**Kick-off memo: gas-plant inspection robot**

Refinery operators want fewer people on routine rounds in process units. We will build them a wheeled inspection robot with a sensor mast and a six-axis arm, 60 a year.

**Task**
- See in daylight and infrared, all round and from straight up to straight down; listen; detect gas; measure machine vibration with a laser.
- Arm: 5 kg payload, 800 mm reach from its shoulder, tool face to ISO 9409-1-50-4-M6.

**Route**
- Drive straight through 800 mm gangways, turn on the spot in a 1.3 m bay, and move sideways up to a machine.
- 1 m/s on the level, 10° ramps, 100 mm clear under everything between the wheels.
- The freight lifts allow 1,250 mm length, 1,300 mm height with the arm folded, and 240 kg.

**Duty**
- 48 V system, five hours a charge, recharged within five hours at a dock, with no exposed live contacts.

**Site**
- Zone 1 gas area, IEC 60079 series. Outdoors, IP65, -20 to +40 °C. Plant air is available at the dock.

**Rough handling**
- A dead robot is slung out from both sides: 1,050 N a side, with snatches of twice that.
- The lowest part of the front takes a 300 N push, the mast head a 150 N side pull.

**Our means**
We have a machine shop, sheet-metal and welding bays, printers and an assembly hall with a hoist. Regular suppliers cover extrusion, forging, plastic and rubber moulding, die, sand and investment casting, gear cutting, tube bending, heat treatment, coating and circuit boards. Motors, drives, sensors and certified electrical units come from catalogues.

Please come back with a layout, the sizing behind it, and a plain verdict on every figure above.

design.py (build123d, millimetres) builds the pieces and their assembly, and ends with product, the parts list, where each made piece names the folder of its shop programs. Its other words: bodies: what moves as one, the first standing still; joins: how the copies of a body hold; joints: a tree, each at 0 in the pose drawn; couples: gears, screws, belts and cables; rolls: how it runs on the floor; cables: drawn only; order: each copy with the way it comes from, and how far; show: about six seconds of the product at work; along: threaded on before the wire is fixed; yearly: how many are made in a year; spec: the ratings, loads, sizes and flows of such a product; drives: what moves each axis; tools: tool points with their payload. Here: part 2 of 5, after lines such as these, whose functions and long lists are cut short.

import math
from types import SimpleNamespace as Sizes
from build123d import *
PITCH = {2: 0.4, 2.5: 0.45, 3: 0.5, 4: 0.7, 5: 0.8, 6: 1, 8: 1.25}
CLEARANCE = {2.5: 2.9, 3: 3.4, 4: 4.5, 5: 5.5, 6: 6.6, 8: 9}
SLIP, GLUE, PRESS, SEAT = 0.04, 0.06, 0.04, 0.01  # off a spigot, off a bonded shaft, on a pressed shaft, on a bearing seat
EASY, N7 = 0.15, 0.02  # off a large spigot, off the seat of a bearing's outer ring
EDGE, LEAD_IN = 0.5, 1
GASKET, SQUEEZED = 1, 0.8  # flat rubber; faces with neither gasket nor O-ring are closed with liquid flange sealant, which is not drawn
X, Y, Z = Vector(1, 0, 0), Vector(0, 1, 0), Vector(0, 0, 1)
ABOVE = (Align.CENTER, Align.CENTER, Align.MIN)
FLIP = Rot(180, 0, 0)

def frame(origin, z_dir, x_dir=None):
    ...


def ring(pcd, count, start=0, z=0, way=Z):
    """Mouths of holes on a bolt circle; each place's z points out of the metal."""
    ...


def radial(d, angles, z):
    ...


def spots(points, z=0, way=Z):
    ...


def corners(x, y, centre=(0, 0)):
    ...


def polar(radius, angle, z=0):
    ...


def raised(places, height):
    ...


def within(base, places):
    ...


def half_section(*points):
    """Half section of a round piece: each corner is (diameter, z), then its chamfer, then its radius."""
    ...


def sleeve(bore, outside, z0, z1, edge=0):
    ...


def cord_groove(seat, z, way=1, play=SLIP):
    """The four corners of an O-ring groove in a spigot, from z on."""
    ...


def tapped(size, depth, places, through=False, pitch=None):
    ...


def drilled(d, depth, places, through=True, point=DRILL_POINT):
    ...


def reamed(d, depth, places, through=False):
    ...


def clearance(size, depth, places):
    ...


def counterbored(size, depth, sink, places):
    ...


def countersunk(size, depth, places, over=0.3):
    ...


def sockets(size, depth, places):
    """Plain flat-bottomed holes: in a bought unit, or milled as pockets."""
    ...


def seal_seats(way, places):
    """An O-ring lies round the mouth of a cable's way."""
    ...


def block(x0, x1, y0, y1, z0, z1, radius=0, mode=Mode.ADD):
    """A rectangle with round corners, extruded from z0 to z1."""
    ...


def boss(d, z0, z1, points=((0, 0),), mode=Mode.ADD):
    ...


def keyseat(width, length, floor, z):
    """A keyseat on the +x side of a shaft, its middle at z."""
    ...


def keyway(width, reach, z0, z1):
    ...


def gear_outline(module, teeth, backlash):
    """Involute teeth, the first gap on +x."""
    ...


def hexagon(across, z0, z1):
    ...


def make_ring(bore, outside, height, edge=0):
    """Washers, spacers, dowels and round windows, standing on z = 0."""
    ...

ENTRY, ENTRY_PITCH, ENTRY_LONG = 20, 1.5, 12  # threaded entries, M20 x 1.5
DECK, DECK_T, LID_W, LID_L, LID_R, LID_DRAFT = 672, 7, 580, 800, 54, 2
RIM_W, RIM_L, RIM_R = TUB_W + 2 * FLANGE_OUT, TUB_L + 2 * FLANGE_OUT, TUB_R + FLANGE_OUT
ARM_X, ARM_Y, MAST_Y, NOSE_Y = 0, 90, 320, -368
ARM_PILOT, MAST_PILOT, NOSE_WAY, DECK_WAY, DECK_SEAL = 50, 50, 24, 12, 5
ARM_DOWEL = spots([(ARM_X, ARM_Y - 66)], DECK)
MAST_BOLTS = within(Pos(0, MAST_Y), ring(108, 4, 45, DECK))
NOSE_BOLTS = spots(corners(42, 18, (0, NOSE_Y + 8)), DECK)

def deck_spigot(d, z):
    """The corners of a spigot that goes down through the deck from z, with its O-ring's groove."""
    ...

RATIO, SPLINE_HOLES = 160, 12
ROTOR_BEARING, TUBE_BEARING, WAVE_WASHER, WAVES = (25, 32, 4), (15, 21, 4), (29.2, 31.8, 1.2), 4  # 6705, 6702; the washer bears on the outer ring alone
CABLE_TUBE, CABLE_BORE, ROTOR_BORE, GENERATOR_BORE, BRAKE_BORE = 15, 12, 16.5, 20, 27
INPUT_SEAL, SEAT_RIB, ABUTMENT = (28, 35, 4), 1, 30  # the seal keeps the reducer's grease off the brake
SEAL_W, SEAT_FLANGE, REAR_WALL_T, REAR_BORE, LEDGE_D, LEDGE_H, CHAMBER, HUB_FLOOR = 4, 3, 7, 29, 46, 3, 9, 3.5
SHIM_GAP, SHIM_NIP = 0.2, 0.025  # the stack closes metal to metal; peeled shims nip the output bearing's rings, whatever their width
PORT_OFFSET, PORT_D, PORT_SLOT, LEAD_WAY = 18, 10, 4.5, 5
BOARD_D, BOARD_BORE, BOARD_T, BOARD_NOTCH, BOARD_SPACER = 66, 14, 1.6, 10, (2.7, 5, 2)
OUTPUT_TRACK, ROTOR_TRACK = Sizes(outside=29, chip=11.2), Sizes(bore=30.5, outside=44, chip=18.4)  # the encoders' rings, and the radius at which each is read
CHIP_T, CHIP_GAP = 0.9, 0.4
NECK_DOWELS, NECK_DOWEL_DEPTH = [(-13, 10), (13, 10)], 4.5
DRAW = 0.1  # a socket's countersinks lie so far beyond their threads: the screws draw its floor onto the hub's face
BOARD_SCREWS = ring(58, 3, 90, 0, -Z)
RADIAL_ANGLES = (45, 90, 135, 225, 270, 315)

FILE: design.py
def joint_sizes(**given):
    s = Sizes(**given)
    s.bearing_z = -s.wall - s.bearing[2]  # the rear faces, from the front
    s.boss_z = s.bearing_z - s.disc
    s.spline_z = s.boss_z - s.cup
    s.seat_z = s.spline_z - s.spline[1]
    s.house_z = s.seat_z - SEAT_FLANGE
    s.brake_z = s.seat_z - INPUT_SEAL[2] - SEAT_RIB - ROTOR_BEARING[2]
    s.motor_z = s.brake_z - s.brake[1] - 1
    s.stack_z = s.motor_z - (s.motor.long + s.motor.stack) / 2
    s.wall_z = s.motor_z - s.motor.long - 1
    s.ledge_z = s.wall_z - REAR_WALL_T - LEDGE_H
    s.board_z = s.ledge_z - BOARD_SPACER[2]
    s.track_z = s.board_z + CHIP_T + CHIP_GAP
    s.end_z = s.board_z - CHAMBER
    s.port_z = s.board_z + 1 + PORT_OFFSET  # middle of the flat's bolt pattern
    s.neck_z = s.nose + s.neck_plate
    s.generator_z = s.seat_z + 0.3
    s.front_bearing_z = s.brake_z  # shut in on both sides, it takes the wave generator's thrust either way; the rear one floats on the wave washer
    s.rear_bearing_z = s.wall_z - 0.5 - ROTOR_BEARING[2]
    s.washer_z = s.rear_bearing_z - WAVE_WASHER[2]
    s.shaft_end = s.board_z + 4.5
    s.radial_z = s.nose / 2
    s.lead_way = s.motor.outside / 2 + 1.8
    s.long_screws = ring(s.spline[2], SPLINE_HOLES)[1:]  # every hole but the one over the flat: in class 8.8 they hold 247 and 528 N m
    s.cup_screws = ring(s.boss_pcd, 8, 22.5, s.bearing_z, -Z)  # the reducer's own pattern, in class 12.9: it holds 270 and 640 N m
    s.brake_screws = ring(s.brake[0] - 7, 3, 0, s.brake_z, -Z)
    s.cover_screws = ring(s.cover_pcd, s.cover_count, 180 / s.cover_count, s.end_z, -Z)
    s.neck_screws = spots(corners(*s.neck_pattern[:2]) + [(0, -s.neck_pattern[2]), (0, s.neck_pattern[2])], s.nose, -Z)
    s.neck_dowels = spots(NECK_DOWELS, s.nose, -Z)
    s.next = frame((-s.port_z, 0, s.neck_z + s.flat), X, -Z)  # the next joint, seen from this one's output
    return s


SMALL = joint_sizes(name="Small", size=25, outside=90, flat=37, wall=5, bearing=(40, 65, 10), spigot=50, seal=58, nose=12, recess=30, screw=4, sink=4.5, rated=56, peak=157, reducer=67,
                    spline=(85, 10, 75), pitch=63.5, cup=21.8, boss=40, boss_t=5.3, boss_bore=20, boss_pcd=30, boss_screw=6, brake=(56, 12), brake_torque=0.5,
                    motor=Sizes(outside=60, stack=10, long=19, gap=43, bore=33, rim=1.8, torque=0.5), chamber=70, cover_pcd=80, cover_count=4, cover_screw=3, cover_t=6,
                    neck=62, neck_plate=4, neck_pattern=(10, 17.5, 20), long_screw=60, cup_screw=20, radial_screw=12, neck_screw=10, cover_long=8, disc=5, hose=(44, 24))
LARGE = joint_sizes(name="Large", size=32, outside=118, flat=49, wall=6, bearing=(60, 90, 13), spigot=72, seal=80, nose=15, recess=44, screw=5, sink=4.8, rated=137, peak=333, reducer=137,
                    spline=(110, 14, 100), pitch=81.3, cup=23.8, boss=52, boss_t=6.8, boss_bore=26, boss_pcd=40, boss_screw=8, brake=(66, 13), brake_torque=1.3,
                    motor=Sizes(outside=70, stack=18, long=28, gap=51, bore=40, rim=2, torque=1.25), chamber=80, cover_pcd=96, cover_count=6, cover_screw=5, cover_t=8,
                    neck=82, neck_plate=5, neck_pattern=(14, 26, 28), long_screw=65, cup_screw=25, radial_screw=16, neck_screw=16, cover_long=12, disc=2.2, hose=(63, 26))


def make_bearing_case(s):
    rim, shoulder = s.bearing_z, SHIM_GAP - s.wall
    with BuildPart() as case:
        revolve(half_section((s.seal, 0, EDGE), (s.outside, 0, 1.5), (s.outside, rim + 2.2, EDGE), (s.spline[0] - SLIP, rim + 2.2), (s.spline[0] - SLIP, rim, EDGE),
                             (s.bearing[1], rim, EDGE), (s.bearing[1], shoulder), (s.seal, shoulder)))
        counterbored(s.screw, -rim, s.sink, s.long_screws)
    return case.part


def make_reducer_case(s):
    """It clamps the output bearing, and centres the circular spline and the brake seat."""
    room = s.pitch + 3
    with BuildPart() as case:
        revolve(half_section((s.spline[0], s.bearing_z + 2, EDGE), (s.outside, s.bearing_z + 2, EDGE), (s.outside, s.house_z + 0.2, EDGE), (s.spline[0], s.house_z + 0.2, EDGE), (s.spline[0], s.spline_z),
                             (room, s.spline_z), (room, s.boss_z + 0.5, 0, 1.5), (s.seal, s.boss_z + 0.5), (s.seal, s.bearing_z), (s.spline[0], s.bearing_z)))
        clearance(s.screw, s.bearing_z - s.spline_z, raised(s.long_screws, s.bearing_z))
    return case.part


def make_output_hub(s):
    pilot, shoulder = s.boss_z - 4, SHIM_GAP - s.wall
    with BuildPart() as hub:
        revolve(half_section((s.recess, s.nose, EDGE), (s.spigot - SLIP, s.nose, EDGE), (s.spigot - SLIP, shoulder, EDGE), (s.bearing[0] + SEAT, shoulder), (s.bearing[0] + SEAT, s.bearing_z, EDGE),
                             (s.boss_bore - SLIP, s.bearing_z), (s.boss_bore - SLIP, pilot, EDGE), (CABLE_TUBE + GLUE, pilot), (CABLE_TUBE + GLUE, HUB_FLOOR, EDGE), (s.recess, HUB_FLOOR)))
        tapped(s.boss_screw, s.cup_screw - s.disc - s.boss_t + 1.5 * PITCH[s.boss_screw], s.cup_screws)
        tapped(s.screw, (s.spigot - s.recess) / 2 + 0.5, radial(s.spigot, RADIAL_ANGLES, s.radial_z), through=True)
    return hub.part


def make_bearing_shim(s):
    """Peeled at assembly to one leaf more than the gap between the hub's shoulder and the inner ring."""
    return make_ring(s.bearing[0] + 0.1, s.spigot - 1, SHIM_GAP + SHIM_NIP)


def make_case_shim(s):
    """Peeled likewise, for the gap between the bearing case's shoulder and the outer ring."""
    return make_ring(s.seal, s.bearing[1] - 0.5, SHIM_GAP + SHIM_NIP)


def make_clamp_disc(s):
    """Between the flexspline's boss and the output bearing's inner ring."""
    with BuildPart() as disc:
        revolve(sleeve(s.boss_bore + 0.1, s.spigot - 1, s.boss_z, s.bearing_z))
        clearance(s.boss_screw, s.disc, raised(s.cup_screws, s.disc))
    return disc.part


def make_brake_seat(s):
    rib = s.seat_z - INPUT_SEAL[2]
    with BuildPart() as seat:
        revolve(half_section((INPUT_SEAL[1], s.seat_z, EDGE), (s.spline[0] - SLIP, s.seat_z, EDGE), (s.spline[0] - SLIP, s.house_z), (s.motor.outside, s.house_z), (s.motor.outside, s.brake_z, EDGE),
                             (ROTOR_BEARING[1], s.brake_z, EDGE), (ROTOR_BEARING[1], rib - SEAT_RIB), (ABUTMENT, rib - SEAT_RIB), (ABUTMENT, rib), (INPUT_SEAL[1], rib)))
        clearance(s.screw, SEAT_FLANGE, [place * FLIP for place in raised(s.long_screws, s.house_z)])
        tapped(3, s.seat_z - s.brake_z, s.brake_screws, through=True)
    return seat.part


def make_seal_sleeve():
    """The input seal's track; the wave generator is pressed home on it, and it on the front bearing's inner ring."""
    long = SMALL.generator_z - SMALL.front_bearing_z - ROTOR_BEARING[2]
    return make_ring(ROTOR_BEARING[0] + GLUE, INPUT_SEAL[0], long, EDGE)


def cut_flat(s, z0, z1):
    block(s.flat, s.outside, -s.outside, s.outside, z0, z1, mode=Mode.SUBTRACT)


def make_joint_housing(s, port=True):
    bore, shoulder = s.motor.outside + GLUE, s.motor.outside - 2 * s.motor.rim + 0.6
    on_flat = s.next.inverse()
    with BuildPart() as housing:
        revolve(half_section((bore, s.house_z, EDGE), (s.outside, s.house_z, EDGE), (s.outside, s.end_z, EDGE), (s.chamber, s.end_z, EDGE), (s.chamber, s.ledge_z), (LEDGE_D, s.ledge_z),
                             (LEDGE_D, s.wall_z - REAR_WALL_T), (REAR_BORE, s.wall_z - REAR_WALL_T), (REAR_BORE, s.washer_z), (ROTOR_BEARING[1], s.washer_z), (ROTOR_BEARING[1], s.wall_z, EDGE),
                             (shoulder, s.wall_z), (shoulder, s.stack_z), (bore, s.stack_z)))
        tapped(s.screw, 12, raised(s.long_screws, s.house_z))
        tapped(s.cover_screw, 2.5 * s.cover_screw, s.cover_screws)
        tapped(2.5, 5.5, within(Pos(0, 0, s.ledge_z), BOARD_SCREWS))
        drilled(LEAD_WAY if s is SMALL else 6, s.motor_z + 3 - s.ledge_z, spots([(-s.lead_way, 0)], s.ledge_z, -Z), through=False)  # leads of motor and brake
        if port:
            cut_flat(s, s.end_z, s.house_z)
            tapped(s.screw, s.neck_screw - s.neck_plate + 1.5, within(on_flat, raised(s.neck_screws, -s.neck_plate)))
            reamed(4, NECK_DOWEL_DEPTH, within(on_flat, raised(s.neck_dowels, -s.neck_plate)))
            with BuildSketch(on_flat * Plane.XY.offset(s.neck_z).location):
                SlotCenterPoint((-PORT_OFFSET / 2, 0), (0, 0), PORT_D)
            extrude(amount=PORT_SLOT, mode=Mode.SUBTRACT)
            drilled(PORT_D, s.flat - LEDGE_D / 2 + 1, [frame((s.flat, 0, s.port_z - PORT_OFFSET), X)], through=False)
    return housing.part


def cover_spigot(s):
    return (s.chamber - SLIP, s.end_z), *cord_groove(s.chamber, s.end_z + 0.6), (s.chamber - SLIP, s.end_z + 4.5, EDGE), (s.chamber - 7, s.end_z + 4.5)


def make_joint_cover(s):
    back = s.end_z - s.cover_t
    with BuildPart() as cover:
        revolve(half_section((0, back), (s.outside, back, 1.5), (s.outside, s.end_z, EDGE), *cover_spigot(s), (s.chamber - 7, back + 2), (0, back + 2)))
        cut_flat(s, back, s.end_z)
        counterbored(s.cover_screw, s.cover_t, s.cover_screw + 0.2, raised(s.cover_screws, s.cover_t))
    return cover.part


def make_rotor_shaft(s):
    nose, shoulder = s.spline_z - 0.5, s.seat_z
    front, rear = s.stack_z + s.motor.stack + 2, s.stack_z - 2
    journal, step = ROTOR_BEARING[0] + SEAT, BRAKE_BORE - GLUE
    with BuildPart() as shaft:
        revolve(half_section((ROTOR_BORE, nose), (GENERATOR_BORE + PRESS, nose, EDGE), (GENERATOR_BORE + PRESS, shoulder), (journal, shoulder, EDGE), (journal, s.front_bearing_z), (step, s.front_bearing_z),
                             (step, front), (s.motor.bore - GLUE, front, EDGE), (s.motor.bore - GLUE, rear), (s.motor.bore + 3, rear), (s.motor.bore + 3, rear - 1.5), (step, rear - 1.5),
                             (step, s.rear_bearing_z + ROTOR_BEARING[2]), (journal, s.rear_bearing_z + ROTOR_BEARING[2]), (journal, s.shaft_end, EDGE), (TUBE_BEARING[1] - N7 / 2, s.shaft_end),
                             (TUBE_BEARING[1] - N7 / 2, s.shaft_end + TUBE_BEARING[2]), (19.5, s.shaft_end + TUBE_BEARING[2]), (19.5, s.shaft_end + TUBE_BEARING[2] + 1), (ROTOR_BORE, s.shaft_end + TUBE_BEARING[2] + 1)))
    return shaft.part


def make_cable_tube(s):
    """It guards the cables from the rotor, and brings the output's angle to the rear."""
    with BuildPart() as tube:
        revolve(sleeve(CABLE_BORE, CABLE_TUBE + SEAT / 2, s.board_z + EDGE, HUB_FLOOR, 0.3))
    return tube.part


def make_joint_board():
    with BuildPart() as board:
        with BuildSketch():
            Circle(BOARD_D / 2)
            Circle(BOARD_BORE / 2, mode=Mode.SUBTRACT)
            with Locations((BOARD_D / 2, 0), (-BOARD_D / 2, 0)):
                Circle(BOARD_NOTCH / 2 + 2, mode=Mode.SUBTRACT)
            with PolarLocations(BOARD_SCREWS[0].position.length, 3, 270):
                Circle(1.35, mode=Mode.SUBTRACT)
        extrude(amount=BOARD_T)
    return board.part


def make_circular_spline(s):  # the fine teeth are drawn as smooth faces
    with BuildPart() as spline:
        revolve(sleeve(1.002 * s.pitch, s.spline[0] - SLIP / 2, s.seat_z, s.spline_z, 0.8))
        sockets(CLEARANCE[s.screw], s.spline[1], ring(s.spline[2], SPLINE_HOLES, 0, s.spline_z))
    return spline.part


def make_flexspline(s):
    d, t = 0.993 * s.pitch, 0.012 * s.pitch
    with BuildPart() as cup:
        revolve(half_section((s.boss_bore, s.boss_z), (s.boss, s.boss_z), (s.boss, s.boss_z - t / 2), (d - t, s.boss_z - t / 2, 3.5 * t), (d - t, s.spline_z + t), (d, s.spline_z), (d, s.seat_z + 0.3),
                             (d - 3 * t, s.seat_z + 0.3), (d - 3 * t, s.boss_z - 1.5 * t, 3 * t), (s.boss, s.boss_z - 1.5 * t), (s.boss, s.boss_z - s.boss_t), (s.boss_bore, s.boss_z - s.boss_t)))
        sockets(CLEARANCE[s.boss_screw], s.boss_t, raised(s.cup_screws, s.disc + s.boss_t))
    return cup.part


def make_wave_generator(s):  # bored for the hollow rotor shaft; its ellipse of a few tenths isn't drawn
    balls, front, rear = 0.82 * s.pitch, s.spline_z - 0.5, s.generator_z
    with BuildPart() as plug:
        revolve(half_section((GENERATOR_BORE, front, EDGE), (0.95 * s.pitch, front), (0.95 * s.pitch, rear), (balls + 4, rear), (balls + 4, rear + 2), (balls - 4, rear + 2), (balls - 4, rear), (GENERATOR_BORE, rear)))
    return plug.part


def make_crossed_roller_ring(s, inner):
    bore, outside, width = s.bearing
    d, mid, vee = (bore + outside) / 2, s.bearing_z + width / 2, 0.27 * width
    with BuildPart() as part:
        if inner:  # with the row of rollers, drawn as a ridge
            revolve(half_section((bore, s.bearing_z, EDGE), (d - 0.5, s.bearing_z), (d - 0.5, mid - vee), (d, mid - vee), (d + 2 * vee, mid), (d, mid + vee), (d - 0.5, mid + vee), (d - 0.5, -s.wall), (bore, -s.wall, EDGE)))
        else:
            revolve(half_section((d + 0.2, s.bearing_z), (outside, s.bearing_z, EDGE), (outside, -s.wall, EDGE), (d + 0.2, -s.wall), (d + 0.2, mid + vee), (d + 0.2 + 2 * vee, mid), (d + 0.2, mid - vee)))
    return part.part


def make_stator_stack(s):
    with BuildPart() as stack:
        revolve(sleeve(s.motor.gap, s.motor.outside, s.stack_z, s.stack_z + s.motor.stack))
        with Locations((0, 0, s.stack_z)):
            with PolarLocations(s.motor.gap / 2, 18):
                Box(2.4, 1.2, s.motor.stack, align=ABOVE, mode=Mode.SUBTRACT)
    return stack.part


def make_stator_windings(s):
    inner, outer, top = s.motor.gap + 2.6, s.motor.outside - 2 * s.motor.rim, s.stack_z + s.motor.stack
    with BuildPart() as windings:
        revolve(half_section((inner, top), (outer, top), (outer, s.motor_z, 1.3), (inner, s.motor_z, 1.3)))
        revolve(half_section((inner, s.stack_z), (outer, s.stack_z), (outer, s.wall_z + 1, 1.3), (inner, s.wall_z + 1, 1.3)))
    return windings.part


def make_motor_rotor(s):
    outside = s.motor.gap - 1.2
    with BuildPart() as rotor:
        revolve(sleeve(s.motor.bore, outside, s.stack_z - 2, s.stack_z + s.motor.stack + 2))
        with Locations((0, 0, s.stack_z - 2)):
            with PolarLocations(outside / 2, 20):
                Box(4, 0.5, s.motor.stack + 4, align=ABOVE, mode=Mode.SUBTRACT)
    return rotor.part


def make_brake_body(s):
    """Friction plate, armature and coil, round the disc."""
    d, back, disc = s.brake[0], s.brake_z - s.brake[1], s.brake[0] - 13
    with BuildPart() as body:
        revolve(half_section((ABUTMENT, s.brake_z), (d, s.brake_z), (d, back, EDGE), (34, back), (34, s.brake_z - 3.7), (disc, s.brake_z - 3.7), (disc, s.brake_z - 1.5), (ABUTMENT, s.brake_z - 1.5)))
        sockets(CLEARANCE[3], s.brake[1], raised(s.brake_screws, s.brake[1]))
        sockets(6, 5, raised(s.brake_screws, s.brake[1]))
    return body.part


def make_brake_disc(s):  # the disc floats on the splines of its hub; the two are drawn as one
    disc = s.brake[0] - 14
    with BuildPart() as rotor:
        revolve(half_section((BRAKE_BORE, s.brake_z - 1.6), (disc, s.brake_z - 1.6), (disc, s.brake_z - 3.6), (33, s.brake_z - 3.6), (33, s.brake_z - 9), (BRAKE_BORE, s.brake_z - 9)))
    return rotor.part


def make_wave_washer():
    bore, outside, high = WAVE_WASHER
    wave = lambda r: Edge.make_spline([polar(r, a, (high - 0.4) * (1 + math.cos(math.radians(WAVES * a))) / 2) for a in range(0, 360, 9)], periodic=True)
    with BuildPart() as washer:
        extrude(Face.make_surface_from_curves(wave(bore / 2), wave(outside / 2)), 0.4, dir=Z)
    return washer.part


def make_rotor_magnet():  # its tracks on z = 0, toward the board; its hub stops on the rear bearing
    bore, top = ROTOR_BEARING[0] + GLUE, SMALL.rear_bearing_z - SMALL.track_z
    with BuildPart() as magnet:
        revolve(half_section((ROTOR_TRACK.bore, 0), (ROTOR_TRACK.outside, 0), (ROTOR_TRACK.outside, 3.2), (27, 3.2), (27, top), (bore, top), (bore, 2.3), (ROTOR_TRACK.bore, 2.3)))
    return magnet.part


def make_output_magnet():  # its hub stops on the tube's bearing
    bore, top = CABLE_TUBE + GLUE, SMALL.shaft_end - SMALL.track_z
    with BuildPart() as magnet:
        revolve(half_section((bore, 0), (OUTPUT_TRACK.outside, 0), (OUTPUT_TRACK.outside, 1.8), (16.8, 1.8), (16.8, top), (bore, top)))
    return magnet.part


# ---------------------------------------------------------------- arm links: each about the output that carries it
UPPER_ARM, FOREARM, ARM_TUBE, ARM_BORE = 400, 390, 50, 40  # lengths
DRAWN_TUBE = 51  # both ends are turned down to fit
YAW, FOLD, ROLL, PITCH_UP = 9, 28, 19, 28
FOOT_D, FOOT_T = 148, 12
ARM_FOOT_DOWEL = frame((0, ARM_Y - ARM_DOWEL[0].position.Y, LARGE.end_z - FOOT_T), -Z)
CAP_D, CAP_AXIS, CAP_END, CAP_SOCKET, CAP_WAY = 104, 43, 73, 12, 30
CAP_SCREWS = spots([(22, 0), (37, 0)], CAP_END)
WRIST_OFFSET = 100
CRANK_FOOT, CRANK_T, CRANK_WAIST, CRANK_WAY, CRANK_SOCKET, CRANK_TOP = 11, 28, 46, 18, 36, 58
CRANK_SCREWS = within(Pos(WRIST_OFFSET, 0), radial(SMALL.neck, (0, 120, 240), CRANK_TOP - 8))
CRANK_PLUG = frame((-SMALL.neck / 2, 0, CRANK_FOOT + CRANK_T / 2), -X)
UPPER_END = UPPER_ARM - SMALL.flat - SMALL.neck_plate
FORE_END = FOREARM + SMALL.port_z - SMALL.flat - SMALL.neck_plate
FLANGE_D, FLANGE_Z, FLANGE_PILOT = 63, 23, 31.5  # ISO 9409-1-50-4-M6
TOOL_SCREWS, TOOL_DOWEL = ring(50, 4, 45, FLANGE_Z), spots([(25, 0)], FLANGE_Z)
TOOL = Sizes(hub=84, left=-56, right=-16, nose=-66, top=60, deep=42, floor=6, wall=6, cover=4, window=(-36, -46))
TOOL_COVER_SCREWS = spots([(-51.5, 55.5), (-20.5, 55.5), (-51.5, -61.5), (-20.5, -61.5), tuple(polar(38.5, 35))[:2], tuple(polar(38.5, -35))[:2]], FLANGE_Z + TOOL.deep)
VIBROMETER_SCREWS = spots([(TOOL.window[0], -40), (TOOL.window[0], 35)], FLANGE_Z, -Z)


def socket_section(s):
    """The corners of the socket that fits on an output hub, from its floor to its outside."""
    return (s.spigot, s.nose), (s.spigot, EDGE, EDGE), (s.neck, EDGE)


def socket_screws(s):
    return radial(s.neck - 0.4, RADIAL_ANGLES, s.radial_z)


def drill_socket(s, over=0.3):
    countersunk(s.screw, (s.neck - s.spigot) / 2 + 0.5, within(Pos(0, 0, DRAW), socket_screws(s)), over)


def make_neck(s):
    """It joins an output hub or a tube's end to the flat of the next joint."""
    with BuildPart() as neck:
        revolve(half_section((20, s.nose), *socket_section(s), (s.neck, s.neck_z, 2), (20, s.neck_z)))
        with BuildSketch(Plane.XY.offset(s.nose)):
            SlotCenterPoint((-PORT_OFFSET / 2, 0), (0, 0), PORT_D)
        extrude(amount=s.neck_plate, mode=Mode.SUBTRACT)
        countersunk(s.screw, s.neck_plate, s.neck_screws, over=1.1)
        reamed(4, s.neck_plate, s.neck_dowels, through=True)
        drill_socket(s)
    return neck.part


def make_arm_foot():
    s, under = LARGE, LARGE.end_z - FOOT_T
    with BuildPart() as foot:
        revolve(half_section((40, under - DECK_T), *deck_spigot(ARM_PILOT, under), (FOOT_D, under, EDGE), (FOOT_D, s.end_z, LEAD_IN), *cover_spigot(s), (s.chamber - 7, under + 4), (40, under + 4, LEAD_IN)))
        counterbored(s.cover_screw, FOOT_T, 5.5, raised(s.cover_screws, FOOT_T))
        clearance(8, FOOT_T, ring(132, 4, 45, s.end_z))
        reamed(6, 7, [ARM_FOOT_DOWEL])
    return foot.part


def make_shoulder_cap():
    s, side = LARGE, frame((0, 0, CAP_AXIS), X)
    with BuildPart() as cap:
        revolve(half_section((0, CAP_AXIS + 12), (CAP_WAY, CAP_AXIS + 12), (CAP_WAY, s.nose, LEAD_IN), *socket_section(s), (s.neck, s.nose + 2.2), (CAP_D, s.nose + 2.2, 1.5), (CAP_D, CAP_END, 0, 3), (0, CAP_END)))
        with Locations(side * Pos(0, 0, CAP_SOCKET)):
            Cylinder(ARM_TUBE / 2, CAP_D, align=ABOVE, mode=Mode.SUBTRACT)
        drill_socket(s)
        countersunk(5, CAP_END - CAP_AXIS - ARM_TUBE / 2 + 0.5, CAP_SCREWS)
    return cap.part


def arm_tube(start, mouth, end):
    """It is bonded into a socket from start to mouth, and carries the next joint's neck on its end."""
    neck = end - SMALL.nose - 1
    with BuildPart() as tube:
        revolve(half_section((ARM_BORE, start), (ARM_TUBE - GLUE, start, LEAD_IN), (ARM_TUBE - GLUE, mouth + 1), (DRAWN_TUBE, mouth + 1), (DRAWN_TUBE, neck), (ARM_TUBE - SLIP, neck), (ARM_TUBE - SLIP, end, EDGE), (ARM_BORE, end)))
        tapped(4, (ARM_TUBE - ARM_BORE) / 2 + 0.5, radial(ARM_TUBE, RADIAL_ANGLES, end - SMALL.nose + SMALL.radial_z), through=True)
    return tube.part


def make_upper_arm_tube():
    with BuildPart() as tube:
        add(arm_tube(CAP_SOCKET, CAP_D / 2, UPPER_END))
        tapped(5, (ARM_TUBE - ARM_BORE) / 2 + 0.5, [radial(ARM_TUBE, [180], screw.position.X)[0] for screw in CAP_SCREWS], through=True)
    return tube.part


def make_forearm_tube():
    with BuildPart() as tube:
        add(arm_tube(CRANK_SOCKET, CRANK_TOP, FORE_END))
        tapped(4, (ARM_TUBE - ARM_BORE) / 2 + 0.5, radial(ARM_TUBE, (60, 180, 300), CRANK_TOP - 8), through=True)
    return tube.part


def make_crank():
    """It sets the forearm's tube aside, toward the wrist joint's flat."""
    s, top, ends = SMALL, CRANK_FOOT + CRANK_T, [(0, 0), (WRIST_OFFSET, 0)]
    with BuildPart() as crank:
        with BuildSketch(Plane.XY.offset(CRANK_FOOT)) as bar:
            with Locations(*ends):
                Circle(s.neck / 2)
            Rectangle(WRIST_OFFSET, CRANK_WAIST, align=(Align.MIN, Align.CENTER))
            fillet(bar.vertices().filter_by(lambda v: abs(v.Y) > 1), 25)
        extrude(amount=CRANK_T)
        boss(s.neck, EDGE, CRANK_FOOT)
        boss(s.neck, top, CRANK_TOP, ends[1:])
        boss(s.spigot, 0, s.nose, mode=Mode.SUBTRACT)
        boss(s.recess, 0, top - 5, mode=Mode.SUBTRACT)
        boss(ARM_TUBE, CRANK_SOCKET, CRANK_TOP, ends[1:], mode=Mode.SUBTRACT)
        boss(s.recess, CRANK_FOOT + 5, CRANK_TOP, ends[1:], mode=Mode.SUBTRACT)
        drilled(CRANK_WAY + 0.5, WRIST_OFFSET + s.neck / 2, [CRANK_PLUG], through=False)
        tapped(ENTRY, 13.5, [CRANK_PLUG], pitch=ENTRY_PITCH)
        drill_socket(s, over=0.8)
        countersunk(4, (s.neck - ARM_TUBE) / 2 + 0.5, raised(CRANK_SCREWS, -0.2))
    return crank.part


def make_tool_flange():
    s = SMALL
    with BuildPart() as flange:
        revolve(half_section((20, s.nose), *socket_section(s), (s.neck, s.nose + 2), (FLANGE_D, s.nose + 2.5), (FLANGE_D, FLANGE_Z, EDGE), (FLANGE_PILOT, FLANGE_Z, EDGE), (FLANGE_PILOT, FLANGE_Z - 6), (20, FLANGE_Z - 6)))
        tapped(6, 7.6, TOOL_SCREWS)
        reamed(6, 6, TOOL_DOWEL)
        drill_socket(s)
    return flange.part


def tool_outline(inset=0, radius=4):
    with BuildSketch() as shape:
        Circle(TOOL.hub / 2 - inset)
        with Locations((TOOL.left + inset, TOOL.nose + 1.2 * inset)):
            Rectangle(TOOL.right - TOOL.left - 2 * inset, TOOL.top - TOOL.nose - 2.4 * inset, align=(Align.MIN, Align.MIN))
        fillet(shape.vertices().filter_by(lambda v: abs(v.Y) > 1), radius)
    return shape.sketch


def make_tool_housing():
    floor = FLANGE_Z + TOOL.floor
    with BuildPart() as housing:
        extrude(Pos(0, 0, FLANGE_Z) * tool_outline(0, 5), TOOL.deep)
        extrude(Pos(0, 0, floor) * tool_outline(TOOL.wall + 1, 5.5), TOOL.deep, mode=Mode.SUBTRACT)
        boss(FLANGE_PILOT - SLIP, FLANGE_Z - 4, FLANGE_Z)
        drilled(20, TOOL.floor + 4, spots([(0, 0)], FLANGE_Z - 4, -Z))
        clearance(6, TOOL.floor, [place * FLIP for place in TOOL_SCREWS])
        reamed(6, TOOL.floor, [place * FLIP for place in TOOL_DOWEL], through=True)
        countersunk(3, TOOL.floor, VIBROMETER_SCREWS)
        tapped(3, 8, TOOL_COVER_SCREWS)
    return housing.part


def make_tool_cover():
    top = FLANGE_Z + TOOL.deep + TOOL.cover
    with BuildPart() as cover:
        extrude(Pos(0, 0, top) * tool_outline(0, 5), -TOOL.cover)
        boss(18 + GLUE, top - 2, top, [TOOL.window], mode=Mode.SUBTRACT)
        drilled(12, 2, spots([TOOL.window], top - 2))
        countersunk(3, TOOL.cover, raised(TOOL_COVER_SCREWS, TOOL.cover))
    return cover.part


def make_vibrometer():
    x, y = TOOL.window
    floor = FLANGE_Z + TOOL.floor
    with BuildPart() as head:
        block(x - 11, x + 11, y - 8, 42, floor, floor + 28, 3)
        boss(14, floor + 28, floor + 35, [TOOL.window])
        sockets(3, 8, raised(VIBROMETER_SCREWS, -TOOL.floor))
    return head.part


# ---------------------------------------------------------------- worm drive of pan and tilt: z = 0 on the inside of the wall that carries it
HOST_WALL, DRIVE_PILOT, DRIVE_BASE, DRIVE_HALF = 6, 40, 6, 26
DRIVE_BEARING, DRIVE_SEAL, WORM_BEARING, DRIVE_RIB = (20, 32, 7), (24, 32, 4), (6, 19, 6), 3  # 6804, 626
DRIVE_TOP = 2 * DRIVE_BEARING[2] + DRIVE_RIB
WORM = Sizes(module=1, teeth=60, pitch_d=16, half=12, hub=25, tail=-DRIVE_HALF, backlash=0.02)
WORM_Y, WORM_Z, WORM_FACE = (WORM.pitch_d + WORM.module * WORM.teeth) / 2, 26, 8
WORM_LEAD = math.pi * WORM.module
WORM_HELIX = math.degrees(math.atan(WORM.module / WORM.pitch_d))
WORM_AT = frame((0, WORM_Y, WORM_Z), X, Y)
STEPPER = Sizes(side=42.3, long=40, holes=31, pilot=22, shaft=5, reach=24, flat=4.5)  # NEMA 17
MOTOR_WALL, MOTOR_FACE = 27, 32
STEPPER_SCREWS = within(WORM_AT, spots(corners(STEPPER.holes / 2, STEPPER.holes / 2), MOTOR_FACE))
THRUST = Sizes(post=8, half=12, high=17, bore=16, plate=3)  # the tail bearing is held both ways, and takes the worm's thrust
THRUST_AT, THRUST_SCREWS = WORM_AT * Pos(0, 0, WORM.tail) * FLIP, spots([(0, -13.5), (0, 13.5)])
WHEEL_KEY, WHEEL_KEY_Z = 12, DRIVE_TOP + 6
DRIVE_SCREWS = ring(56, 4, 45, 0, -Z)
TRUNNION_D, TRUNNION_BACK, TRUNNION_FACE, TRUNNION_PILOT, TRUNNION_BORE = 38, -7, -15, 18, 12.5
TRUNNION_SCREWS = ring(28, 4, 45, TRUNNION_FACE, -Z)
WHEEL_TOP = WORM_Z + WORM_FACE / 2
ZERO = Sizes(radius=24, long=26, wide=9, high=7, post=6, floor=2.5)  # a flat switch under the wheel; its lead leaves by its +x end

ZERO_AT, ZERO_SCREWS = Pos(0, -ZERO.radius, DRIVE_BASE + ZERO.post), spots([(-8, 0), (8, 0)])
FLAG = Sizes(d=9, high=2, shank=5, press=0.025, long=7)  # steel, 1 over the switch, which is sure of it to 2; the bronze lies 3 off, twice as far as it is ever seen
FLAG_AT = frame((0, -ZERO.radius, WHEEL_TOP - WORM_FACE), -Z)
AIR_WAY, AIR_WAY_Z = 2, DRIVE_TOP / 2  # air comes back past the slip ring by cross holes in trunnion and housing, between the bearings


def make_drive_housing():
    far, half = WORM_Y + STEPPER.side / 2, STEPPER.side / 2
    with BuildPart() as housing:
        block(-DRIVE_HALF, MOTOR_FACE, -DRIVE_HALF - 3, far, 0, DRIVE_BASE, 3)
        boss(DRIVE_PILOT - SLIP, -HOST_WALL, 0)
        boss(DRIVE_PILOT - 2, 0, DRIVE_TOP)
        block(MOTOR_WALL, MOTOR_FACE, WORM_Y - half, far - 1, 0, WORM_Z + half)
        block(WORM.tail, WORM.tail + THRUST.post, WORM_Y - THRUST.half, WORM_Y + THRUST.half, 0, WORM_Z + THRUST.high)
        boss(DRIVE_BEARING[1] - N7, -HOST_WALL, DRIVE_BEARING[2], mode=Mode.SUBTRACT)
        boss(DRIVE_BEARING[1] - N7, DRIVE_TOP - DRIVE_BEARING[2], DRIVE_TOP, mode=Mode.SUBTRACT)
        boss(DRIVE_BEARING[1] - 3, 0, DRIVE_TOP, mode=Mode.SUBTRACT)
        tapped(4, DRIVE_BASE, DRIVE_SCREWS, through=True)
        tapped(3, DRIVE_BASE, [ZERO_AT * place * FLIP for place in raised(ZERO_SCREWS, -ZERO.post - DRIVE_BASE)], through=True)
        drilled(AIR_WAY, 5, radial(DRIVE_PILOT - 2, (200, 235, 305, 340), AIR_WAY_Z))
        reamed(STEPPER.pilot, MOTOR_FACE - MOTOR_WALL, [WORM_AT * Pos(0, 0, MOTOR_FACE)], through=True)
        clearance(3, MOTOR_FACE - MOTOR_WALL, STEPPER_SCREWS)
        sockets(WORM_BEARING[1] - N7 / 2, WORM_BEARING[2], [THRUST_AT])
        drilled(THRUST.bore, THRUST.post, [THRUST_AT])
        tapped(3, THRUST.post, within(THRUST_AT, THRUST_SCREWS), through=True)
    return housing.part


def make_thrust_plate():
    with BuildPart() as plate:
        block(-THRUST.half, THRUST.half, -THRUST.high - 2, THRUST.high + 2, 0, THRUST.plate, 3)
        boss(THRUST.bore, 0, THRUST.plate, mode=Mode.SUBTRACT)
        clearance(3, THRUST.plate, raised(THRUST_SCREWS, THRUST.plate))
    return plate.part


def trunnion_flange():
    return (TRUNNION_PILOT - SLIP, TRUNNION_FACE - 2, EDGE), (TRUNNION_PILOT - SLIP, TRUNNION_FACE), (TRUNNION_D, TRUNNION_FACE, EDGE), (TRUNNION_D, TRUNNION_BACK, EDGE)


def make_trunnion():
    top = WHEEL_TOP + 3
    with BuildPart() as trunnion:
        revolve(half_section((TRUNNION_BORE, TRUNNION_FACE - 2), *trunnion_flange(), (DRIVE_SEAL[0], TRUNNION_BACK), (DRIVE_SEAL[0], 0, EDGE), (DRIVE_BEARING[0] + SEAT, 0), (DRIVE_BEARING[0] + SEAT, WHEEL_TOP), (19, WHEEL_TOP),
                             (19, WHEEL_TOP + 1.3), (DRIVE_BEARING[0] + SEAT, WHEEL_TOP + 1.3), (DRIVE_BEARING[0] + SEAT, top, EDGE), (TRUNNION_BORE, top)))
        keyseat(4, WHEEL_KEY, DRIVE_BEARING[0] / 2 - 2.5, WHEEL_KEY_Z)
        tapped(4, TRUNNION_BACK - TRUNNION_FACE, TRUNNION_SCREWS, through=True)
        drilled(AIR_WAY, 4.5, radial(DRIVE_BEARING[0] + SEAT, (45, 135, 225, 315), AIR_WAY_Z))
    return trunnion.part


def make_idler_pin():
    end = ROTOR_BEARING[2] - HOST_WALL
    with BuildPart() as pin:
        revolve(half_section((0, TRUNNION_FACE - 2), *trunnion_flange(), (ROTOR_BEARING[0] + 2, TRUNNION_BACK), (ROTOR_BEARING[0] + 2, -HOST_WALL), (ROTOR_BEARING[0] + SEAT, -HOST_WALL), (ROTOR_BEARING[0] + SEAT, end, EDGE), (0, end)))
        tapped(4, 5.5, TRUNNION_SCREWS)
    return pin.part


def make_worm_wheel():
    foot, twist = WORM_Z - WORM_FACE / 2, math.degrees(WORM_FACE * math.tan(math.radians(WORM_HELIX)) / (WORM.teeth * WORM.module / 2))
    with BuildPart() as wheel:
        add(Solid.extrude_linear_with_rotation(Pos(0, 0, foot) * Rot(0, 0, -twist / 2) * gear_outline(WORM.module, WORM.teeth, WORM.backlash), (0, 0, foot), (0, 0, WORM_FACE), twist))
        revolve(half_section((0, DRIVE_TOP), (23.5, DRIVE_TOP), (23.5, DRIVE_TOP + 1), (32, DRIVE_TOP + 1, EDGE), (32, foot), (0, foot)))
        boss(DRIVE_BEARING[0] + SLIP, DRIVE_TOP, WHEEL_TOP, mode=Mode.SUBTRACT)
        keyway(4, DRIVE_BEARING[0] / 2 + 1.8, DRIVE_TOP, WHEEL_TOP)
        reamed(FLAG.shank, WORM_FACE, spots([(0, -ZERO.radius)], WHEEL_TOP), through=True)
    return wheel.part


def make_zero_flag():
    shank = FLAG.shank + FLAG.press
    with BuildPart() as flag:
        revolve(half_section((0, -FLAG.long), (shank, -FLAG.long, EDGE), (shank, 0), (FLAG.d, 0), (FLAG.d, FLAG.high, 0.2), (0, FLAG.high)))
    return flag.part


def make_worm():
    """One right-hand start; a ridge passes -x at z = 0."""
    m, tip, root = WORM.module, WORM.pitch_d / 2 + WORM.module, WORM.pitch_d / 2 - 1.25 * WORM.module
    half = lambda r: (WORM_LEAD / 2 + WORM.backlash) / 2 + (r - WORM.pitch_d / 2) * math.tan(math.radians(20))
    neck, end, shoulder = 2 * root - 0.5, WORM.tail + 0.2, WORM.tail + WORM_BEARING[2]
    with BuildPart() as worm:
        revolve(half_section((0, end), (WORM_BEARING[0] + SEAT / 2, end, 0.3), (WORM_BEARING[0] + SEAT / 2, shoulder), (9, shoulder), (9, -WORM.half), (2 * tip, -WORM.half, 1.5), (2 * tip, WORM.half, 1.5),
                             (neck, WORM.half), (neck, WORM.hub, EDGE), (0, WORM.hub)))
        section = Face(Wire.make_polygon([(root, 0, -half(root)), (tip + 0.3, 0, -half(tip + 0.3)), (tip + 0.3, 0, half(tip + 0.3)), (root, 0, half(root))]))
        turn = Solid.sweep(section, Wire([Edge.make_helix(WORM_LEAD, WORM_LEAD, tip)]), is_frenet=True)
        for k in range(-5, 5):
            add(Pos(0, 0, k * WORM_LEAD) * turn, mode=Mode.SUBTRACT)
        reamed(STEPPER.shaft, WORM.hub - MOTOR_FACE + STEPPER.reach + 1, spots([(0, 0)], WORM.hub))
        tapped(3, 8, spots([(0, 0)], end, -Z))
        tapped(3, (neck - STEPPER.shaft) / 2 + 0.5, radial(neck, [90], WORM.hub - 5), through=True)
    return worm.part


def make_stepper_case():  # its face on z = 0, the shaft toward -z
    half = STEPPER.side / 2
    with BuildPart() as case:
        with BuildSketch() as square:
            Rectangle(STEPPER.side, STEPPER.side)
            chamfer(square.vertices(), 4.5)
        extrude(amount=STEPPER.long)
        revolve(sleeve(2 * half + 7, 4 * half, 8, STEPPER.long - 9), mode=Mode.SUBTRACT)
        boss(STEPPER.pilot - SLIP, -2, 0)
        boss(STEPPER.shaft + 0.1, -2, STEPPER.long - 4, mode=Mode.SUBTRACT)
        sockets(3, 4.5, spots(corners(STEPPER.holes / 2, STEPPER.holes / 2), 0, -Z))
    return case.part


def make_stepper_shaft():
    with BuildPart() as shaft:
        boss(STEPPER.shaft - SLIP / 2, -STEPPER.reach, STEPPER.long - 4.2)
        block(-3, 3, STEPPER.flat - STEPPER.shaft / 2, 3, -STEPPER.reach, 15 - STEPPER.reach, mode=Mode.SUBTRACT)
    return shaft.part


def make_slip_ring():  # its flange on z = 0
    with BuildPart() as capsule:
        revolve(half_section((0, -20), (TRUNNION_BORE - 0.1, -20, EDGE), (TRUNNION_BORE - 0.1, 0), (DRIVE_BEARING[0], 0), (DRIVE_BEARING[0], 2.5), (5.1, 2.5), (5.1, -2), (9.1, -2), (9.1, -18), (0, -18)))
    return capsule.part


def make_slip_rotor():
    with BuildPart() as rotor:
        boss(9, -17.9, -2.1)
        boss(5, -2.1, 6)
    return rotor.part


def make_zero_switch():
    with BuildPart() as switch:
        block(-ZERO.long / 2, ZERO.long / 2, -ZERO.wide / 2, ZERO.wide / 2, 0, ZERO.high, 1)
        sockets(CLEARANCE[3], ZERO.high, raised(ZERO_SCREWS, ZERO.high))
        sockets(6, ZERO.high - ZERO.floor, raised(ZERO_SCREWS, ZERO.high))
    return switch.part


def make_v_ring():
    """It is stretched over the idler pin's flange, and drawn with its free bore; its lip runs on the camera pod's side, at z = 0."""
    d, free = TRUNNION_D, TRUNNION_D - 1.5
    with BuildPart() as seal:
        revolve(half_section((free, -7), (d + 8, -7, EDGE), (d + 8, -3), (d + 3, -3), (d + 10, -0.6), (d + 10, 0.3), (d + 8.5, 0.3), (free, -2.5)))
    return seal.part


# ---------------------------------------------------------------- mast and head: about the pan axis, z from the ground
MAST_D, MAST_TUBE, MAST_BORE, MAST_FOOT_D, MAST_FOOT_T, MAST_SOCKET = 88, 78, 80, 126, 8, 26
BOX = Sizes(half=110, floor=982, roof=1119, front=-66, seam=-40, back=39, wall=5, corner=4, inner=13)
BOX_GASKET, BOX_SQUEEZED = 2, 1.5  # thick enough to follow the wide cover as it bows between its screws
PAN_AT = Pos(0, 0, BOX.floor + HOST_WALL) * Rot(0, 0, 180)
MAST_TOP, MAST_CAP_T = BOX.floor + HOST_WALL + TRUNNION_FACE, 6
MAST_END = MAST_TOP - MAST_CAP_T
MAST_ANGLES, BUSH_HOLE, MAST_HOLLOW = (0, 120, 240), 12, 48  # foot and cap are thick enough for blind screw holes
DOME_PITCH, DOME_D, DOME_H = 57, 37, 42
DOMES = spots([(k * DOME_PITCH, -10) for k in (-1, 0, 1)], BOX.roof)
TILT_Y, TILT_Z = 130, 1027  # the camera pod and its cheeks, behind the box
EYE = Sizes(half=76, low=-48, high=78, back=-39, seam=44, front=80, corner=6, inner=13)  # from the tilt axis
TILT_DRIVE_AT = frame((HOST_WALL - EYE.half, 0, 0), X, Y)
IDLER_AT = frame((EYE.half - HOST_WALL, 0, 0), -X, -Y)
CHEEK_T, CHEEK_R, CHEEK_FLOOR, CHEEK_LONG, CHEEK_COVER = 22, 30, 6, TILT_Y - BOX.back, 2
CHEEK_X = EYE.half - HOST_WALL - TRUNNION_FACE
CHEEK_AT = [frame((i * CHEEK_X, TILT_Y, TILT_Z), X * i, Y) for i in (-1, 1)]
CHEEK_ROOT = [frame((-CHEEK_LONG, y, CHEEK_T / 2), -X) for y in (-20, 0, 20)]
CHEEK_COVER_SCREWS = spots([(17.5, -17.5), (17.5, 17.5), (-45, -24), (-45, 24)], CHEEK_T)
WINDOWS = [(40, 14, 44), (-6, 14, 30)]  # x, z, diameter: zoom camera, thermal imager
BEZEL_SCREWS = [(x, z) for x in (-28, 12) for z in (-10, 38)] + [(63, -10), (63, 38)]
HEAD_BOARD, HEAD_BOARD_AT = (56, 76), frame((54, BOX.back - BOX.wall - 6, 1068), -Y, X)
HEAD_BOARD_HOLES = corners(24, 34)


def facing(points, y, way):
    """Mouths of holes in a face that is square to y, from (x, z)."""
    return [frame((x, y, z), Y * way, X) for x, z in points]


def slab(x0, x1, z0, z1, y0, y1, radius=0, mode=Mode.ADD):
    """A rectangle with round corners, extruded along y."""
    with BuildSketch(Plane.XZ.offset(-y0)) as sketch:
        with Locations(((x0 + x1) / 2, (z0 + z1) / 2)):
            RectangleRounded(x1 - x0, z1 - z0, radius) if radius else Rectangle(x1 - x0, z1 - z0)
    extrude(sketch.sketch, y1 - y0, dir=Y, mode=mode)


def barrel(d, y0, y1, points, mode=Mode.ADD):
    with Locations(*facing(points, y0, 1)):
        Cylinder(d / 2, y1 - y0, align=ABOVE, mode=mode)


BOX_SCREWS = corners(BOX.half - 5.5, (BOX.roof - BOX.floor) / 2 - 5.5, (0, (BOX.roof + BOX.floor) / 2))
EYE_SCREWS = corners(EYE.half - 6, (EYE.high - EYE.low) / 2 - 6, (0, (EYE.high + EYE.low) / 2))
CAMERA_SCREWS = [(x, z + dz) for x, z, d in WINDOWS for dz in (-13, 13)]
VIDEO_SWITCH = Sizes(x=22, z=-29, wide=44, high=18, deep=38)  # it joins both cameras to the slip ring's Ethernet pairs
VIDEO_SWITCH_SCREWS = [(VIDEO_SWITCH.x + dx, VIDEO_SWITCH.z) for dx in (-14, 14)]


def make_mast_foot():
    with BuildPart() as foot:
        top, seat = DECK + MAST_FOOT_T + MAST_SOCKET, MAST_BORE - 0.2
        revolve(half_section((40, DECK - DECK_T), *deck_spigot(MAST_PILOT, DECK), (MAST_FOOT_D, DECK, EDGE), (MAST_FOOT_D, DECK + MAST_FOOT_T, LEAD_IN), (seat, DECK + MAST_FOOT_T),
                             (seat, top, LEAD_IN), (MAST_HOLLOW, top), (MAST_HOLLOW, DECK + 6), (40, DECK + 6, LEAD_IN)))
        clearance(6, MAST_FOOT_T, within(Pos(0, -MAST_Y), raised(MAST_BOLTS, MAST_FOOT_T)))
        tapped(4, 9.5, radial(MAST_BORE, MAST_ANGLES, top - 12))
    return foot.part


def mast_screws(z):
    return radial(MAST_D - 0.4, MAST_ANGLES, z)


MAST_SCREW_Z = DECK + MAST_FOOT_T + MAST_SOCKET - 12, MAST_END - 10


def make_mast():
    with BuildPart() as mast:
        foot, deep = DECK + MAST_FOOT_T, MAST_SOCKET + 2
        revolve(half_section((MAST_BORE, foot, EDGE), (MAST_D, foot), (MAST_D, MAST_END), (MAST_BORE, MAST_END, LEAD_IN), (MAST_BORE, MAST_END - deep), (MAST_TUBE, MAST_END - deep),
                             (MAST_TUBE, foot + deep), (MAST_BORE, foot + deep)))
        for z in MAST_SCREW_Z:
            countersunk(4, (MAST_D - MAST_BORE) / 2 + 0.5, mast_screws(z))
    return mast.part


def make_mast_cap():
    with BuildPart() as cap:
        foot, seat = MAST_END - 18, MAST_BORE - 0.2
        revolve(half_section((BUSH_HOLE, MAST_END), (MAST_HOLLOW, MAST_END), (MAST_HOLLOW, foot), (seat, foot, LEAD_IN), *cord_groove(MAST_BORE, foot + 2, play=0.2), (seat, MAST_END), (MAST_D, MAST_END), (MAST_D, MAST_TOP, LEAD_IN),
                             (TRUNNION_PILOT, MAST_TOP, EDGE), (TRUNNION_PILOT, MAST_TOP - 2.5), (BUSH_HOLE, MAST_TOP - 2.5)))
        clearance(4, MAST_CAP_T, [place * FLIP for place in within(PAN_AT, TRUNNION_SCREWS)])
        tapped(4, 9.5, radial(MAST_BORE, MAST_ANGLES, MAST_SCREW_Z[1]))
    return cap.part


def box_shell(y0, y1, room0, room1):
    slab(-BOX.half, BOX.half, BOX.floor, BOX.roof, y0, y1, BOX.corner)
    slab(BOX.wall - BOX.half, BOX.half - BOX.wall, BOX.floor + HOST_WALL, BOX.roof - BOX.wall, room0, room1, BOX.inner, Mode.SUBTRACT)


def make_head_box():
    with BuildPart() as box:
        box_shell(BOX.seam, BOX.back, BOX.seam, BOX.back - BOX.wall)
        boss(DRIVE_PILOT, BOX.floor, BOX.floor + HOST_WALL, mode=Mode.SUBTRACT)
        countersunk(4, HOST_WALL, within(PAN_AT, raised(DRIVE_SCREWS, HOST_WALL)))
        tapped(12, BOX.wall, DOMES, through=True, pitch=1)
        tapped(4, 10, facing(BOX_SCREWS, BOX.seam, -1))
        for cheek in CHEEK_AT:
            clearance(5, BOX.wall, [cheek * place * FLIP for place in CHEEK_ROOT[::2]])
        drilled(BUSH_HOLE, BOX.wall, [CHEEK_AT[0] * CHEEK_ROOT[1] * FLIP])
        tapped(3, BOX.wall, [HEAD_BOARD_AT * place * FLIP for place in spots(HEAD_BOARD_HOLES, -6 - BOX.wall)], through=True)
    return box.part


def make_cable_bush(bore=9, grip=0.4):  # its collar's back on z = 0
    with BuildPart() as bush:
        revolve(half_section((bore, -BOX.wall + 0.2), (BUSH_HOLE + grip, -BOX.wall + 0.2, EDGE), (BUSH_HOLE + grip, 0), (15, 0), (15, 1.5, EDGE), (bore, 1.5, EDGE)))
    return bush.part


def make_gasket(shell, screws, thick=GASKET):
    """Flat rubber in the outline of a housing's rim, drawn at its free thickness."""
    with BuildPart() as rim:
        shell(-thick, 0, -thick, 0)
    with BuildPart() as gasket:
        add(Rot(-90, 0, 0) * rim.part)
        clearance(4, thick, spots(screws, thick))
    return gasket.part


def gasket_at(seam, way, thick=GASKET, squeezed=SQUEEZED):
    """Between a housing's rim and the cover that lies that way from it."""
    return frame((0, seam + (way * squeezed + thick) / 2, 0), -Y, X)


def make_head_cover():
    with BuildPart() as cover:
        box_shell(BOX.front, BOX.seam - BOX_SQUEEZED, BOX.front + 4, BOX.seam)
        counterbored(4, BOX.seam - BOX_SQUEEZED - BOX.front, 4.5, facing(BOX_SCREWS, BOX.front, -1))
    return cover.part


def cheek_outline():
    with BuildSketch() as shape:
        Circle(CHEEK_R)
        Rectangle(CHEEK_LONG, 2 * CHEEK_R, align=(Align.MAX, Align.CENTER))
    return shape.sketch


def make_cheek():
    with BuildPart() as cheek:
        extrude(cheek_outline(), CHEEK_T)
        boss(40, CHEEK_FLOOR, CHEEK_T, mode=Mode.SUBTRACT)
        block(18 - CHEEK_LONG, 0, -12, 12, CHEEK_FLOOR, CHEEK_T, 6, Mode.SUBTRACT)  # the cable's way to the box
        reamed(TRUNNION_PILOT, CHEEK_FLOOR, spots([(0, 0)], CHEEK_FLOOR), through=True)
        clearance(4, CHEEK_FLOOR, ring(28, 4, 45, CHEEK_FLOOR))
        tapped(3, 8, CHEEK_COVER_SCREWS)
        tapped(5, 13, CHEEK_ROOT[::2])
        drilled(9, 19, CHEEK_ROOT[1:2])
    return cheek.part


def make_cheek_cover():
    with BuildPart() as cover:
        extrude(cheek_outline(), CHEEK_COVER)
        clearance(3, CHEEK_COVER, raised(CHEEK_COVER_SCREWS, CHEEK_COVER - CHEEK_T))
    return cover.part


def eye_shell(y0, y1, room0, room1):
    slab(-EYE.half, EYE.half, EYE.low, EYE.high, y0, y1, EYE.corner)
    slab(HOST_WALL - EYE.half, EYE.half - HOST_WALL, EYE.low + 5, EYE.high - 5, room0, room1, EYE.inner, Mode.SUBTRACT)


def make_camera_pod():
    with BuildPart() as pod:
        eye_shell(EYE.back, EYE.seam, EYE.back + 5, EYE.seam)
        with Locations(TILT_DRIVE_AT * Pos(0, 0, -HOST_WALL)):
            Cylinder(DRIVE_PILOT / 2, HOST_WALL, align=ABOVE, mode=Mode.SUBTRACT)
        with Locations(IDLER_AT * Pos(0, 0, -HOST_WALL)):
            Cylinder(ROTOR_BEARING[1] / 2, ROTOR_BEARING[2] + 0.5, align=ABOVE, mode=Mode.SUBTRACT)  # H7 seat, in which the idler's 6705 floats
            Cone(ROTOR_BEARING[1] / 2 + EDGE, ROTOR_BEARING[1] / 2, EDGE, align=ABOVE, mode=Mode.SUBTRACT)
        countersunk(4, HOST_WALL, within(TILT_DRIVE_AT, raised(DRIVE_SCREWS, HOST_WALL)))
        countersunk(4, 5, facing(CAMERA_SCREWS + VIDEO_SWITCH_SCREWS, EYE.back, -1))
        tapped(4, 11, facing(EYE_SCREWS, EYE.seam, 1))
    return pod.part


def make_camera_face():
    with BuildPart() as face:
        eye_shell(EYE.seam + SQUEEZED, EYE.front, EYE.seam, EYE.front - 6)
        for x, z, d in WINDOWS:
            barrel(d + GLUE, EYE.front - 3, EYE.front, [(x, z)], Mode.SUBTRACT)
            barrel(d - 6, EYE.front - 6, EYE.front, [(x, z)], Mode.SUBTRACT)
        counterbored(4, EYE.front - EYE.seam - SQUEEZED, 10, facing(EYE_SCREWS, EYE.front, 1))
        tapped(3, 6, facing(BEZEL_SCREWS, EYE.front, 1), through=True)
    return face.part


def make_window_bezel():
    with BuildPart() as bezel:
        block(-34, 69, -16, 44, 0, 2, 6)
        for x, z, d in WINDOWS:
            boss(d - 5, 0, 2, [(x, z)], Mode.SUBTRACT)
        clearance(3, 2, spots(BEZEL_SCREWS, 2))
    return bezel.part


def make_head_camera(k):
    """The zoom block (0) or the thermal core with its lens (1)."""
    (x, z, d), back, side = WINDOWS[k], EYE.back + 5, (25, 16)[k]
    with BuildPart() as camera:
        slab(x - side, x + side, z - side - 4, z + side + 4, back, back + (84, 56)[k], 3)
        barrel(d - 6, back, EYE.front - 8, [(x, z)])
        sockets(4, 8, facing(CAMERA_SCREWS[2 * k:2 * k + 2], back, -1))
    return camera.part


def make_video_switch():
    s, back = VIDEO_SWITCH, EYE.back + 5
    with BuildPart() as switch:
        slab(s.x - s.wide / 2, s.x + s.wide / 2, s.z - s.high / 2, s.z + s.high / 2, back, back + s.deep, 2)
        sockets(4, 8, facing(VIDEO_SWITCH_SCREWS, back, -1))
    return switch.part


def make_dome():
    with BuildPart() as dome:
        revolve(half_section((0, -9), (12, -9), (12, 0), (DOME_D - 3, 0), (DOME_D - 3, 4), (DOME_D - 9, 5), (DOME_D - 9, 9), (DOME_D, 13), (DOME_D, DOME_H, 0, DOME_D / 2 - 1), (0, DOME_H)))
    return dome.part


def make_board(size, holes):
    with BuildPart() as board:
        block(-size[0] / 2, size[0] / 2, -size[1] / 2, size[1] / 2, 0, BOARD_T)
        boss(3.2, 0, BOARD_T, holes, Mode.SUBTRACT)
    return board.part


def make_head_board():
    return make_board(HEAD_BOARD, HEAD_BOARD_HOLES)


def make_standoff(length):  # M3, male to female
    with BuildPart() as post:
        hexagon(5.5, 0, length)
        boss(3, -4, 0)
        sockets(3, length - 0.5, spots([(0, 0)], length))
    return post.part


# ---------------------------------------------------------------- front column: driving camera over a laser scanner, in the robot's frame
NOSE = Sizes(half=65, floor=593, roof=735, back=-429, seam=-515, front=-535, corner=6, wall=6, base=10, inner=22, rear=8, face=8)
NOSE_FOOT_HALF, NOSE_FOOT_TOP, NOSE_FOOT_FRONT, NOSE_FOOT_BACK, NOSE_FOOT_T, NOSE_WAY_Z = 52, 728, -392, -332, 12, 704  # its plate leaves the lid's screws free
NOSE_SCREWS = corners(20, 17, (0, NOSE_WAY_Z))
NOSE_FACE_SCREWS = corners(NOSE.half - 7.5, (NOSE.roof - NOSE.floor) / 2 - 8.5, (0, (NOSE.roof + NOSE.floor) / 2))
LAMP_X, LAMP_Z, LAMP_D, MASK = 35, 688, 28, (108, 58)
MASK_SCREWS = corners(48, 23, (0, LAMP_Z))
HATCH, HATCH_Z = (66, 50), 626
HATCH_SCREWS = corners(28, 20, (0, HATCH_Z))
LENS_SCREWS = [(0, LAMP_Z - 20), (0, LAMP_Z + 20)]
HOOD_TOP, HOOD_LIP, HOOD_SLOPE, HOOD_R, HOOD_WALL = 780, NOSE.front - 18, 50, 16, 3
HOOD_SCREWS = spots(corners(40, 0, (0, NOSE.back - 16))[:2], NOSE.roof)
SCANNER_D, RIM_ROOM = 126, 6  # the can stands clear of the rims as cast
SCANNER_Y = -RIM_L / 2 - RIM_ROOM - SCANNER_D / 2
SCANNER_AT = Pos(0, SCANNER_Y)
CAN_FOOT, RING_LOW, COLLAR_D, COLLAR_FOOT, WINDOW_D, WINDOW_BORE, CAP_TOP, CAP_SEAM, CAP_FOOT, SOCKET = 517, 493, 106, 466, 100, 92, 397, 354, 326, 10
WINDOW_SEAT = WINDOW_D + 1.5  # room for the tube's tolerance and growth, filled with elastic polyurethane adhesive
CAN_SCREWS, COLLAR_SCREWS = ring(70, 4, 45, NOSE.floor, -Z), ring(115, 8, 22.5, CAN_FOOT, -Z)
SCANNER_SCREWS, END_SCREWS = ring(50, 3, 90, CAN_FOOT - 40), ring(112, 4, 45, CAP_SEAM, -Z)
COLLAR_BORE, WEB_HOLE = 93, 9
WEB_HOLES = ring(83, 8, 0, SCANNER_SCREWS[0].position.Z + 6)  # they open past the scanner's rim, so its chamber shares the body's air; the purge hose goes down the rear one
SCALLOP = Sizes(d=50, centre=78, low=CAN_FOOT + 6, high=CAN_FOOT + 18)


def make_nose_foot():
    """It carries the front column from the deck, and is its cable's way."""
    with BuildPart() as foot:
        with BuildSketch(Plane.XY.offset(DECK)) as plate:
            with Locations((0, NOSE_FOOT_BACK)):
                Rectangle(2 * NOSE_FOOT_HALF, NOSE_FOOT_BACK - NOSE_FOOT_FRONT, align=(Align.CENTER, Align.MAX))
                Rectangle(60, NOSE_FOOT_BACK - NOSE.back - 3, align=(Align.CENTER, Align.MAX))
            fillet(plate.vertices().filter_by(lambda v: v.Y > NOSE_FOOT_FRONT - 1), 8)
        extrude(amount=NOSE_FOOT_T)
        block(-30, 30, NOSE.back, NOSE_Y + 20, DECK, NOSE_FOOT_TOP, 3)
        clearance(6, NOSE_FOOT_T, raised(NOSE_BOLTS, NOSE_FOOT_T))
        drilled(NOSE_WAY, NOSE_WAY_Z + 10 - DECK, spots([(0, NOSE_Y)], DECK, -Z), through=False)
        drilled(NOSE_WAY, NOSE_Y - NOSE.back, facing([(0, NOSE_WAY_Z)], NOSE.back, -1), through=False)
        seal_seats(NOSE_WAY, facing([(0, NOSE_WAY_Z)], NOSE.back, -1))
        tapped(5, 14, facing(NOSE_SCREWS, NOSE.back, -1))
    return foot.part


def nose_shell(y0, y1, room0, room1):
    slab(-NOSE.half, NOSE.half, NOSE.floor, NOSE.roof, y0, y1, NOSE.corner)
    slab(NOSE.wall - NOSE.half, NOSE.half - NOSE.wall, NOSE.floor + NOSE.base, NOSE.roof - NOSE.wall, room0, room1, NOSE.inner, Mode.SUBTRACT)


def make_nose_housing():
    with BuildPart() as housing:
        nose_shell(NOSE.seam, NOSE.back, NOSE.seam, NOSE.back - NOSE.rear)
        clearance(5, NOSE.rear, facing(NOSE_SCREWS, NOSE.back, 1))
        drilled(NOSE_WAY, NOSE.rear, facing([(0, NOSE_WAY_Z)], NOSE.back, 1))
        tapped(4, 11, facing(NOSE_FACE_SCREWS, NOSE.seam, -1))
        tapped(5, NOSE.base, within(SCANNER_AT, CAN_SCREWS), through=True)
        drilled(NOSE_WAY, NOSE.base, spots([(0, SCANNER_Y)], NOSE.floor, -Z))
        tapped(4, NOSE.wall + 1, HOOD_SCREWS, through=True)
    return housing.part


def make_nose_face():
    inside, lamps = NOSE.front + NOSE.face, [(k * LAMP_X, LAMP_Z) for k in (-1, 0, 1)]
    with BuildPart() as face:
        nose_shell(NOSE.front, NOSE.seam - SQUEEZED, inside, NOSE.seam)
        fillet(face.faces().sort_by(Axis.Y)[0].edges(), 3)
        barrel(LAMP_D + GLUE, NOSE.front, NOSE.front + 4, lamps, Mode.SUBTRACT)
        barrel(LAMP_D - 6, NOSE.front, inside, lamps, Mode.SUBTRACT)
        slab(-20, 20, HATCH_Z - 13, HATCH_Z + 13, NOSE.front, inside, 6, Mode.SUBTRACT)
        counterbored(4, NOSE.seam - SQUEEZED - NOSE.front, 4.5, facing(NOSE_FACE_SCREWS, NOSE.front, -1))
        tapped(3, NOSE.face, facing(MASK_SCREWS + HATCH_SCREWS + LENS_SCREWS, NOSE.front, -1), through=True)
    return face.part


def make_lamp_mask():
    with BuildPart() as mask:
        block(-MASK[0] / 2, MASK[0] / 2, -MASK[1] / 2, MASK[1] / 2, 0, 2, 8)
        boss(LAMP_D - 2, 0, 2, [(k * LAMP_X, 0) for k in (-1, 0, 1)], Mode.SUBTRACT)
        clearance(3, 2, spots([(x, z - LAMP_Z) for x, z in MASK_SCREWS], 2))
    return mask.part


def make_hatch():
    with BuildPart() as hatch:
        block(-HATCH[0] / 2, HATCH[0] / 2, -HATCH[1] / 2, HATCH[1] / 2, 0, 2, 3)
        clearance(3, 2, spots([(x, z - HATCH_Z) for x, z in HATCH_SCREWS], 2))
    return hatch.part


def make_lamp():  # the front of its lens's rim on z = 0
    with BuildPart() as lamp:
        revolve(half_section((0, -24), (LAMP_D - 6.4, -24, LEAD_IN), (LAMP_D - 6.4, -4), (LAMP_D, -4), (LAMP_D, 0), (LAMP_D - 2.4, 0), (LAMP_D - 6, 3, 0, 8), (0, 3)))
    return lamp.part


def make_driving_camera():
    inside = NOSE.front + NOSE.face
    with BuildPart() as camera:
        slab(-12, 12, LAMP_Z - 25, LAMP_Z + 25, inside, inside + 4, 3)
        slab(-15, 15, LAMP_Z - 15, LAMP_Z + 15, inside, inside + 42, 2)
        barrel(16, inside - 3, inside, [(0, LAMP_Z)])
        sockets(CLEARANCE[3], 4, facing(LENS_SCREWS, inside + 4, 1))
    return camera.part
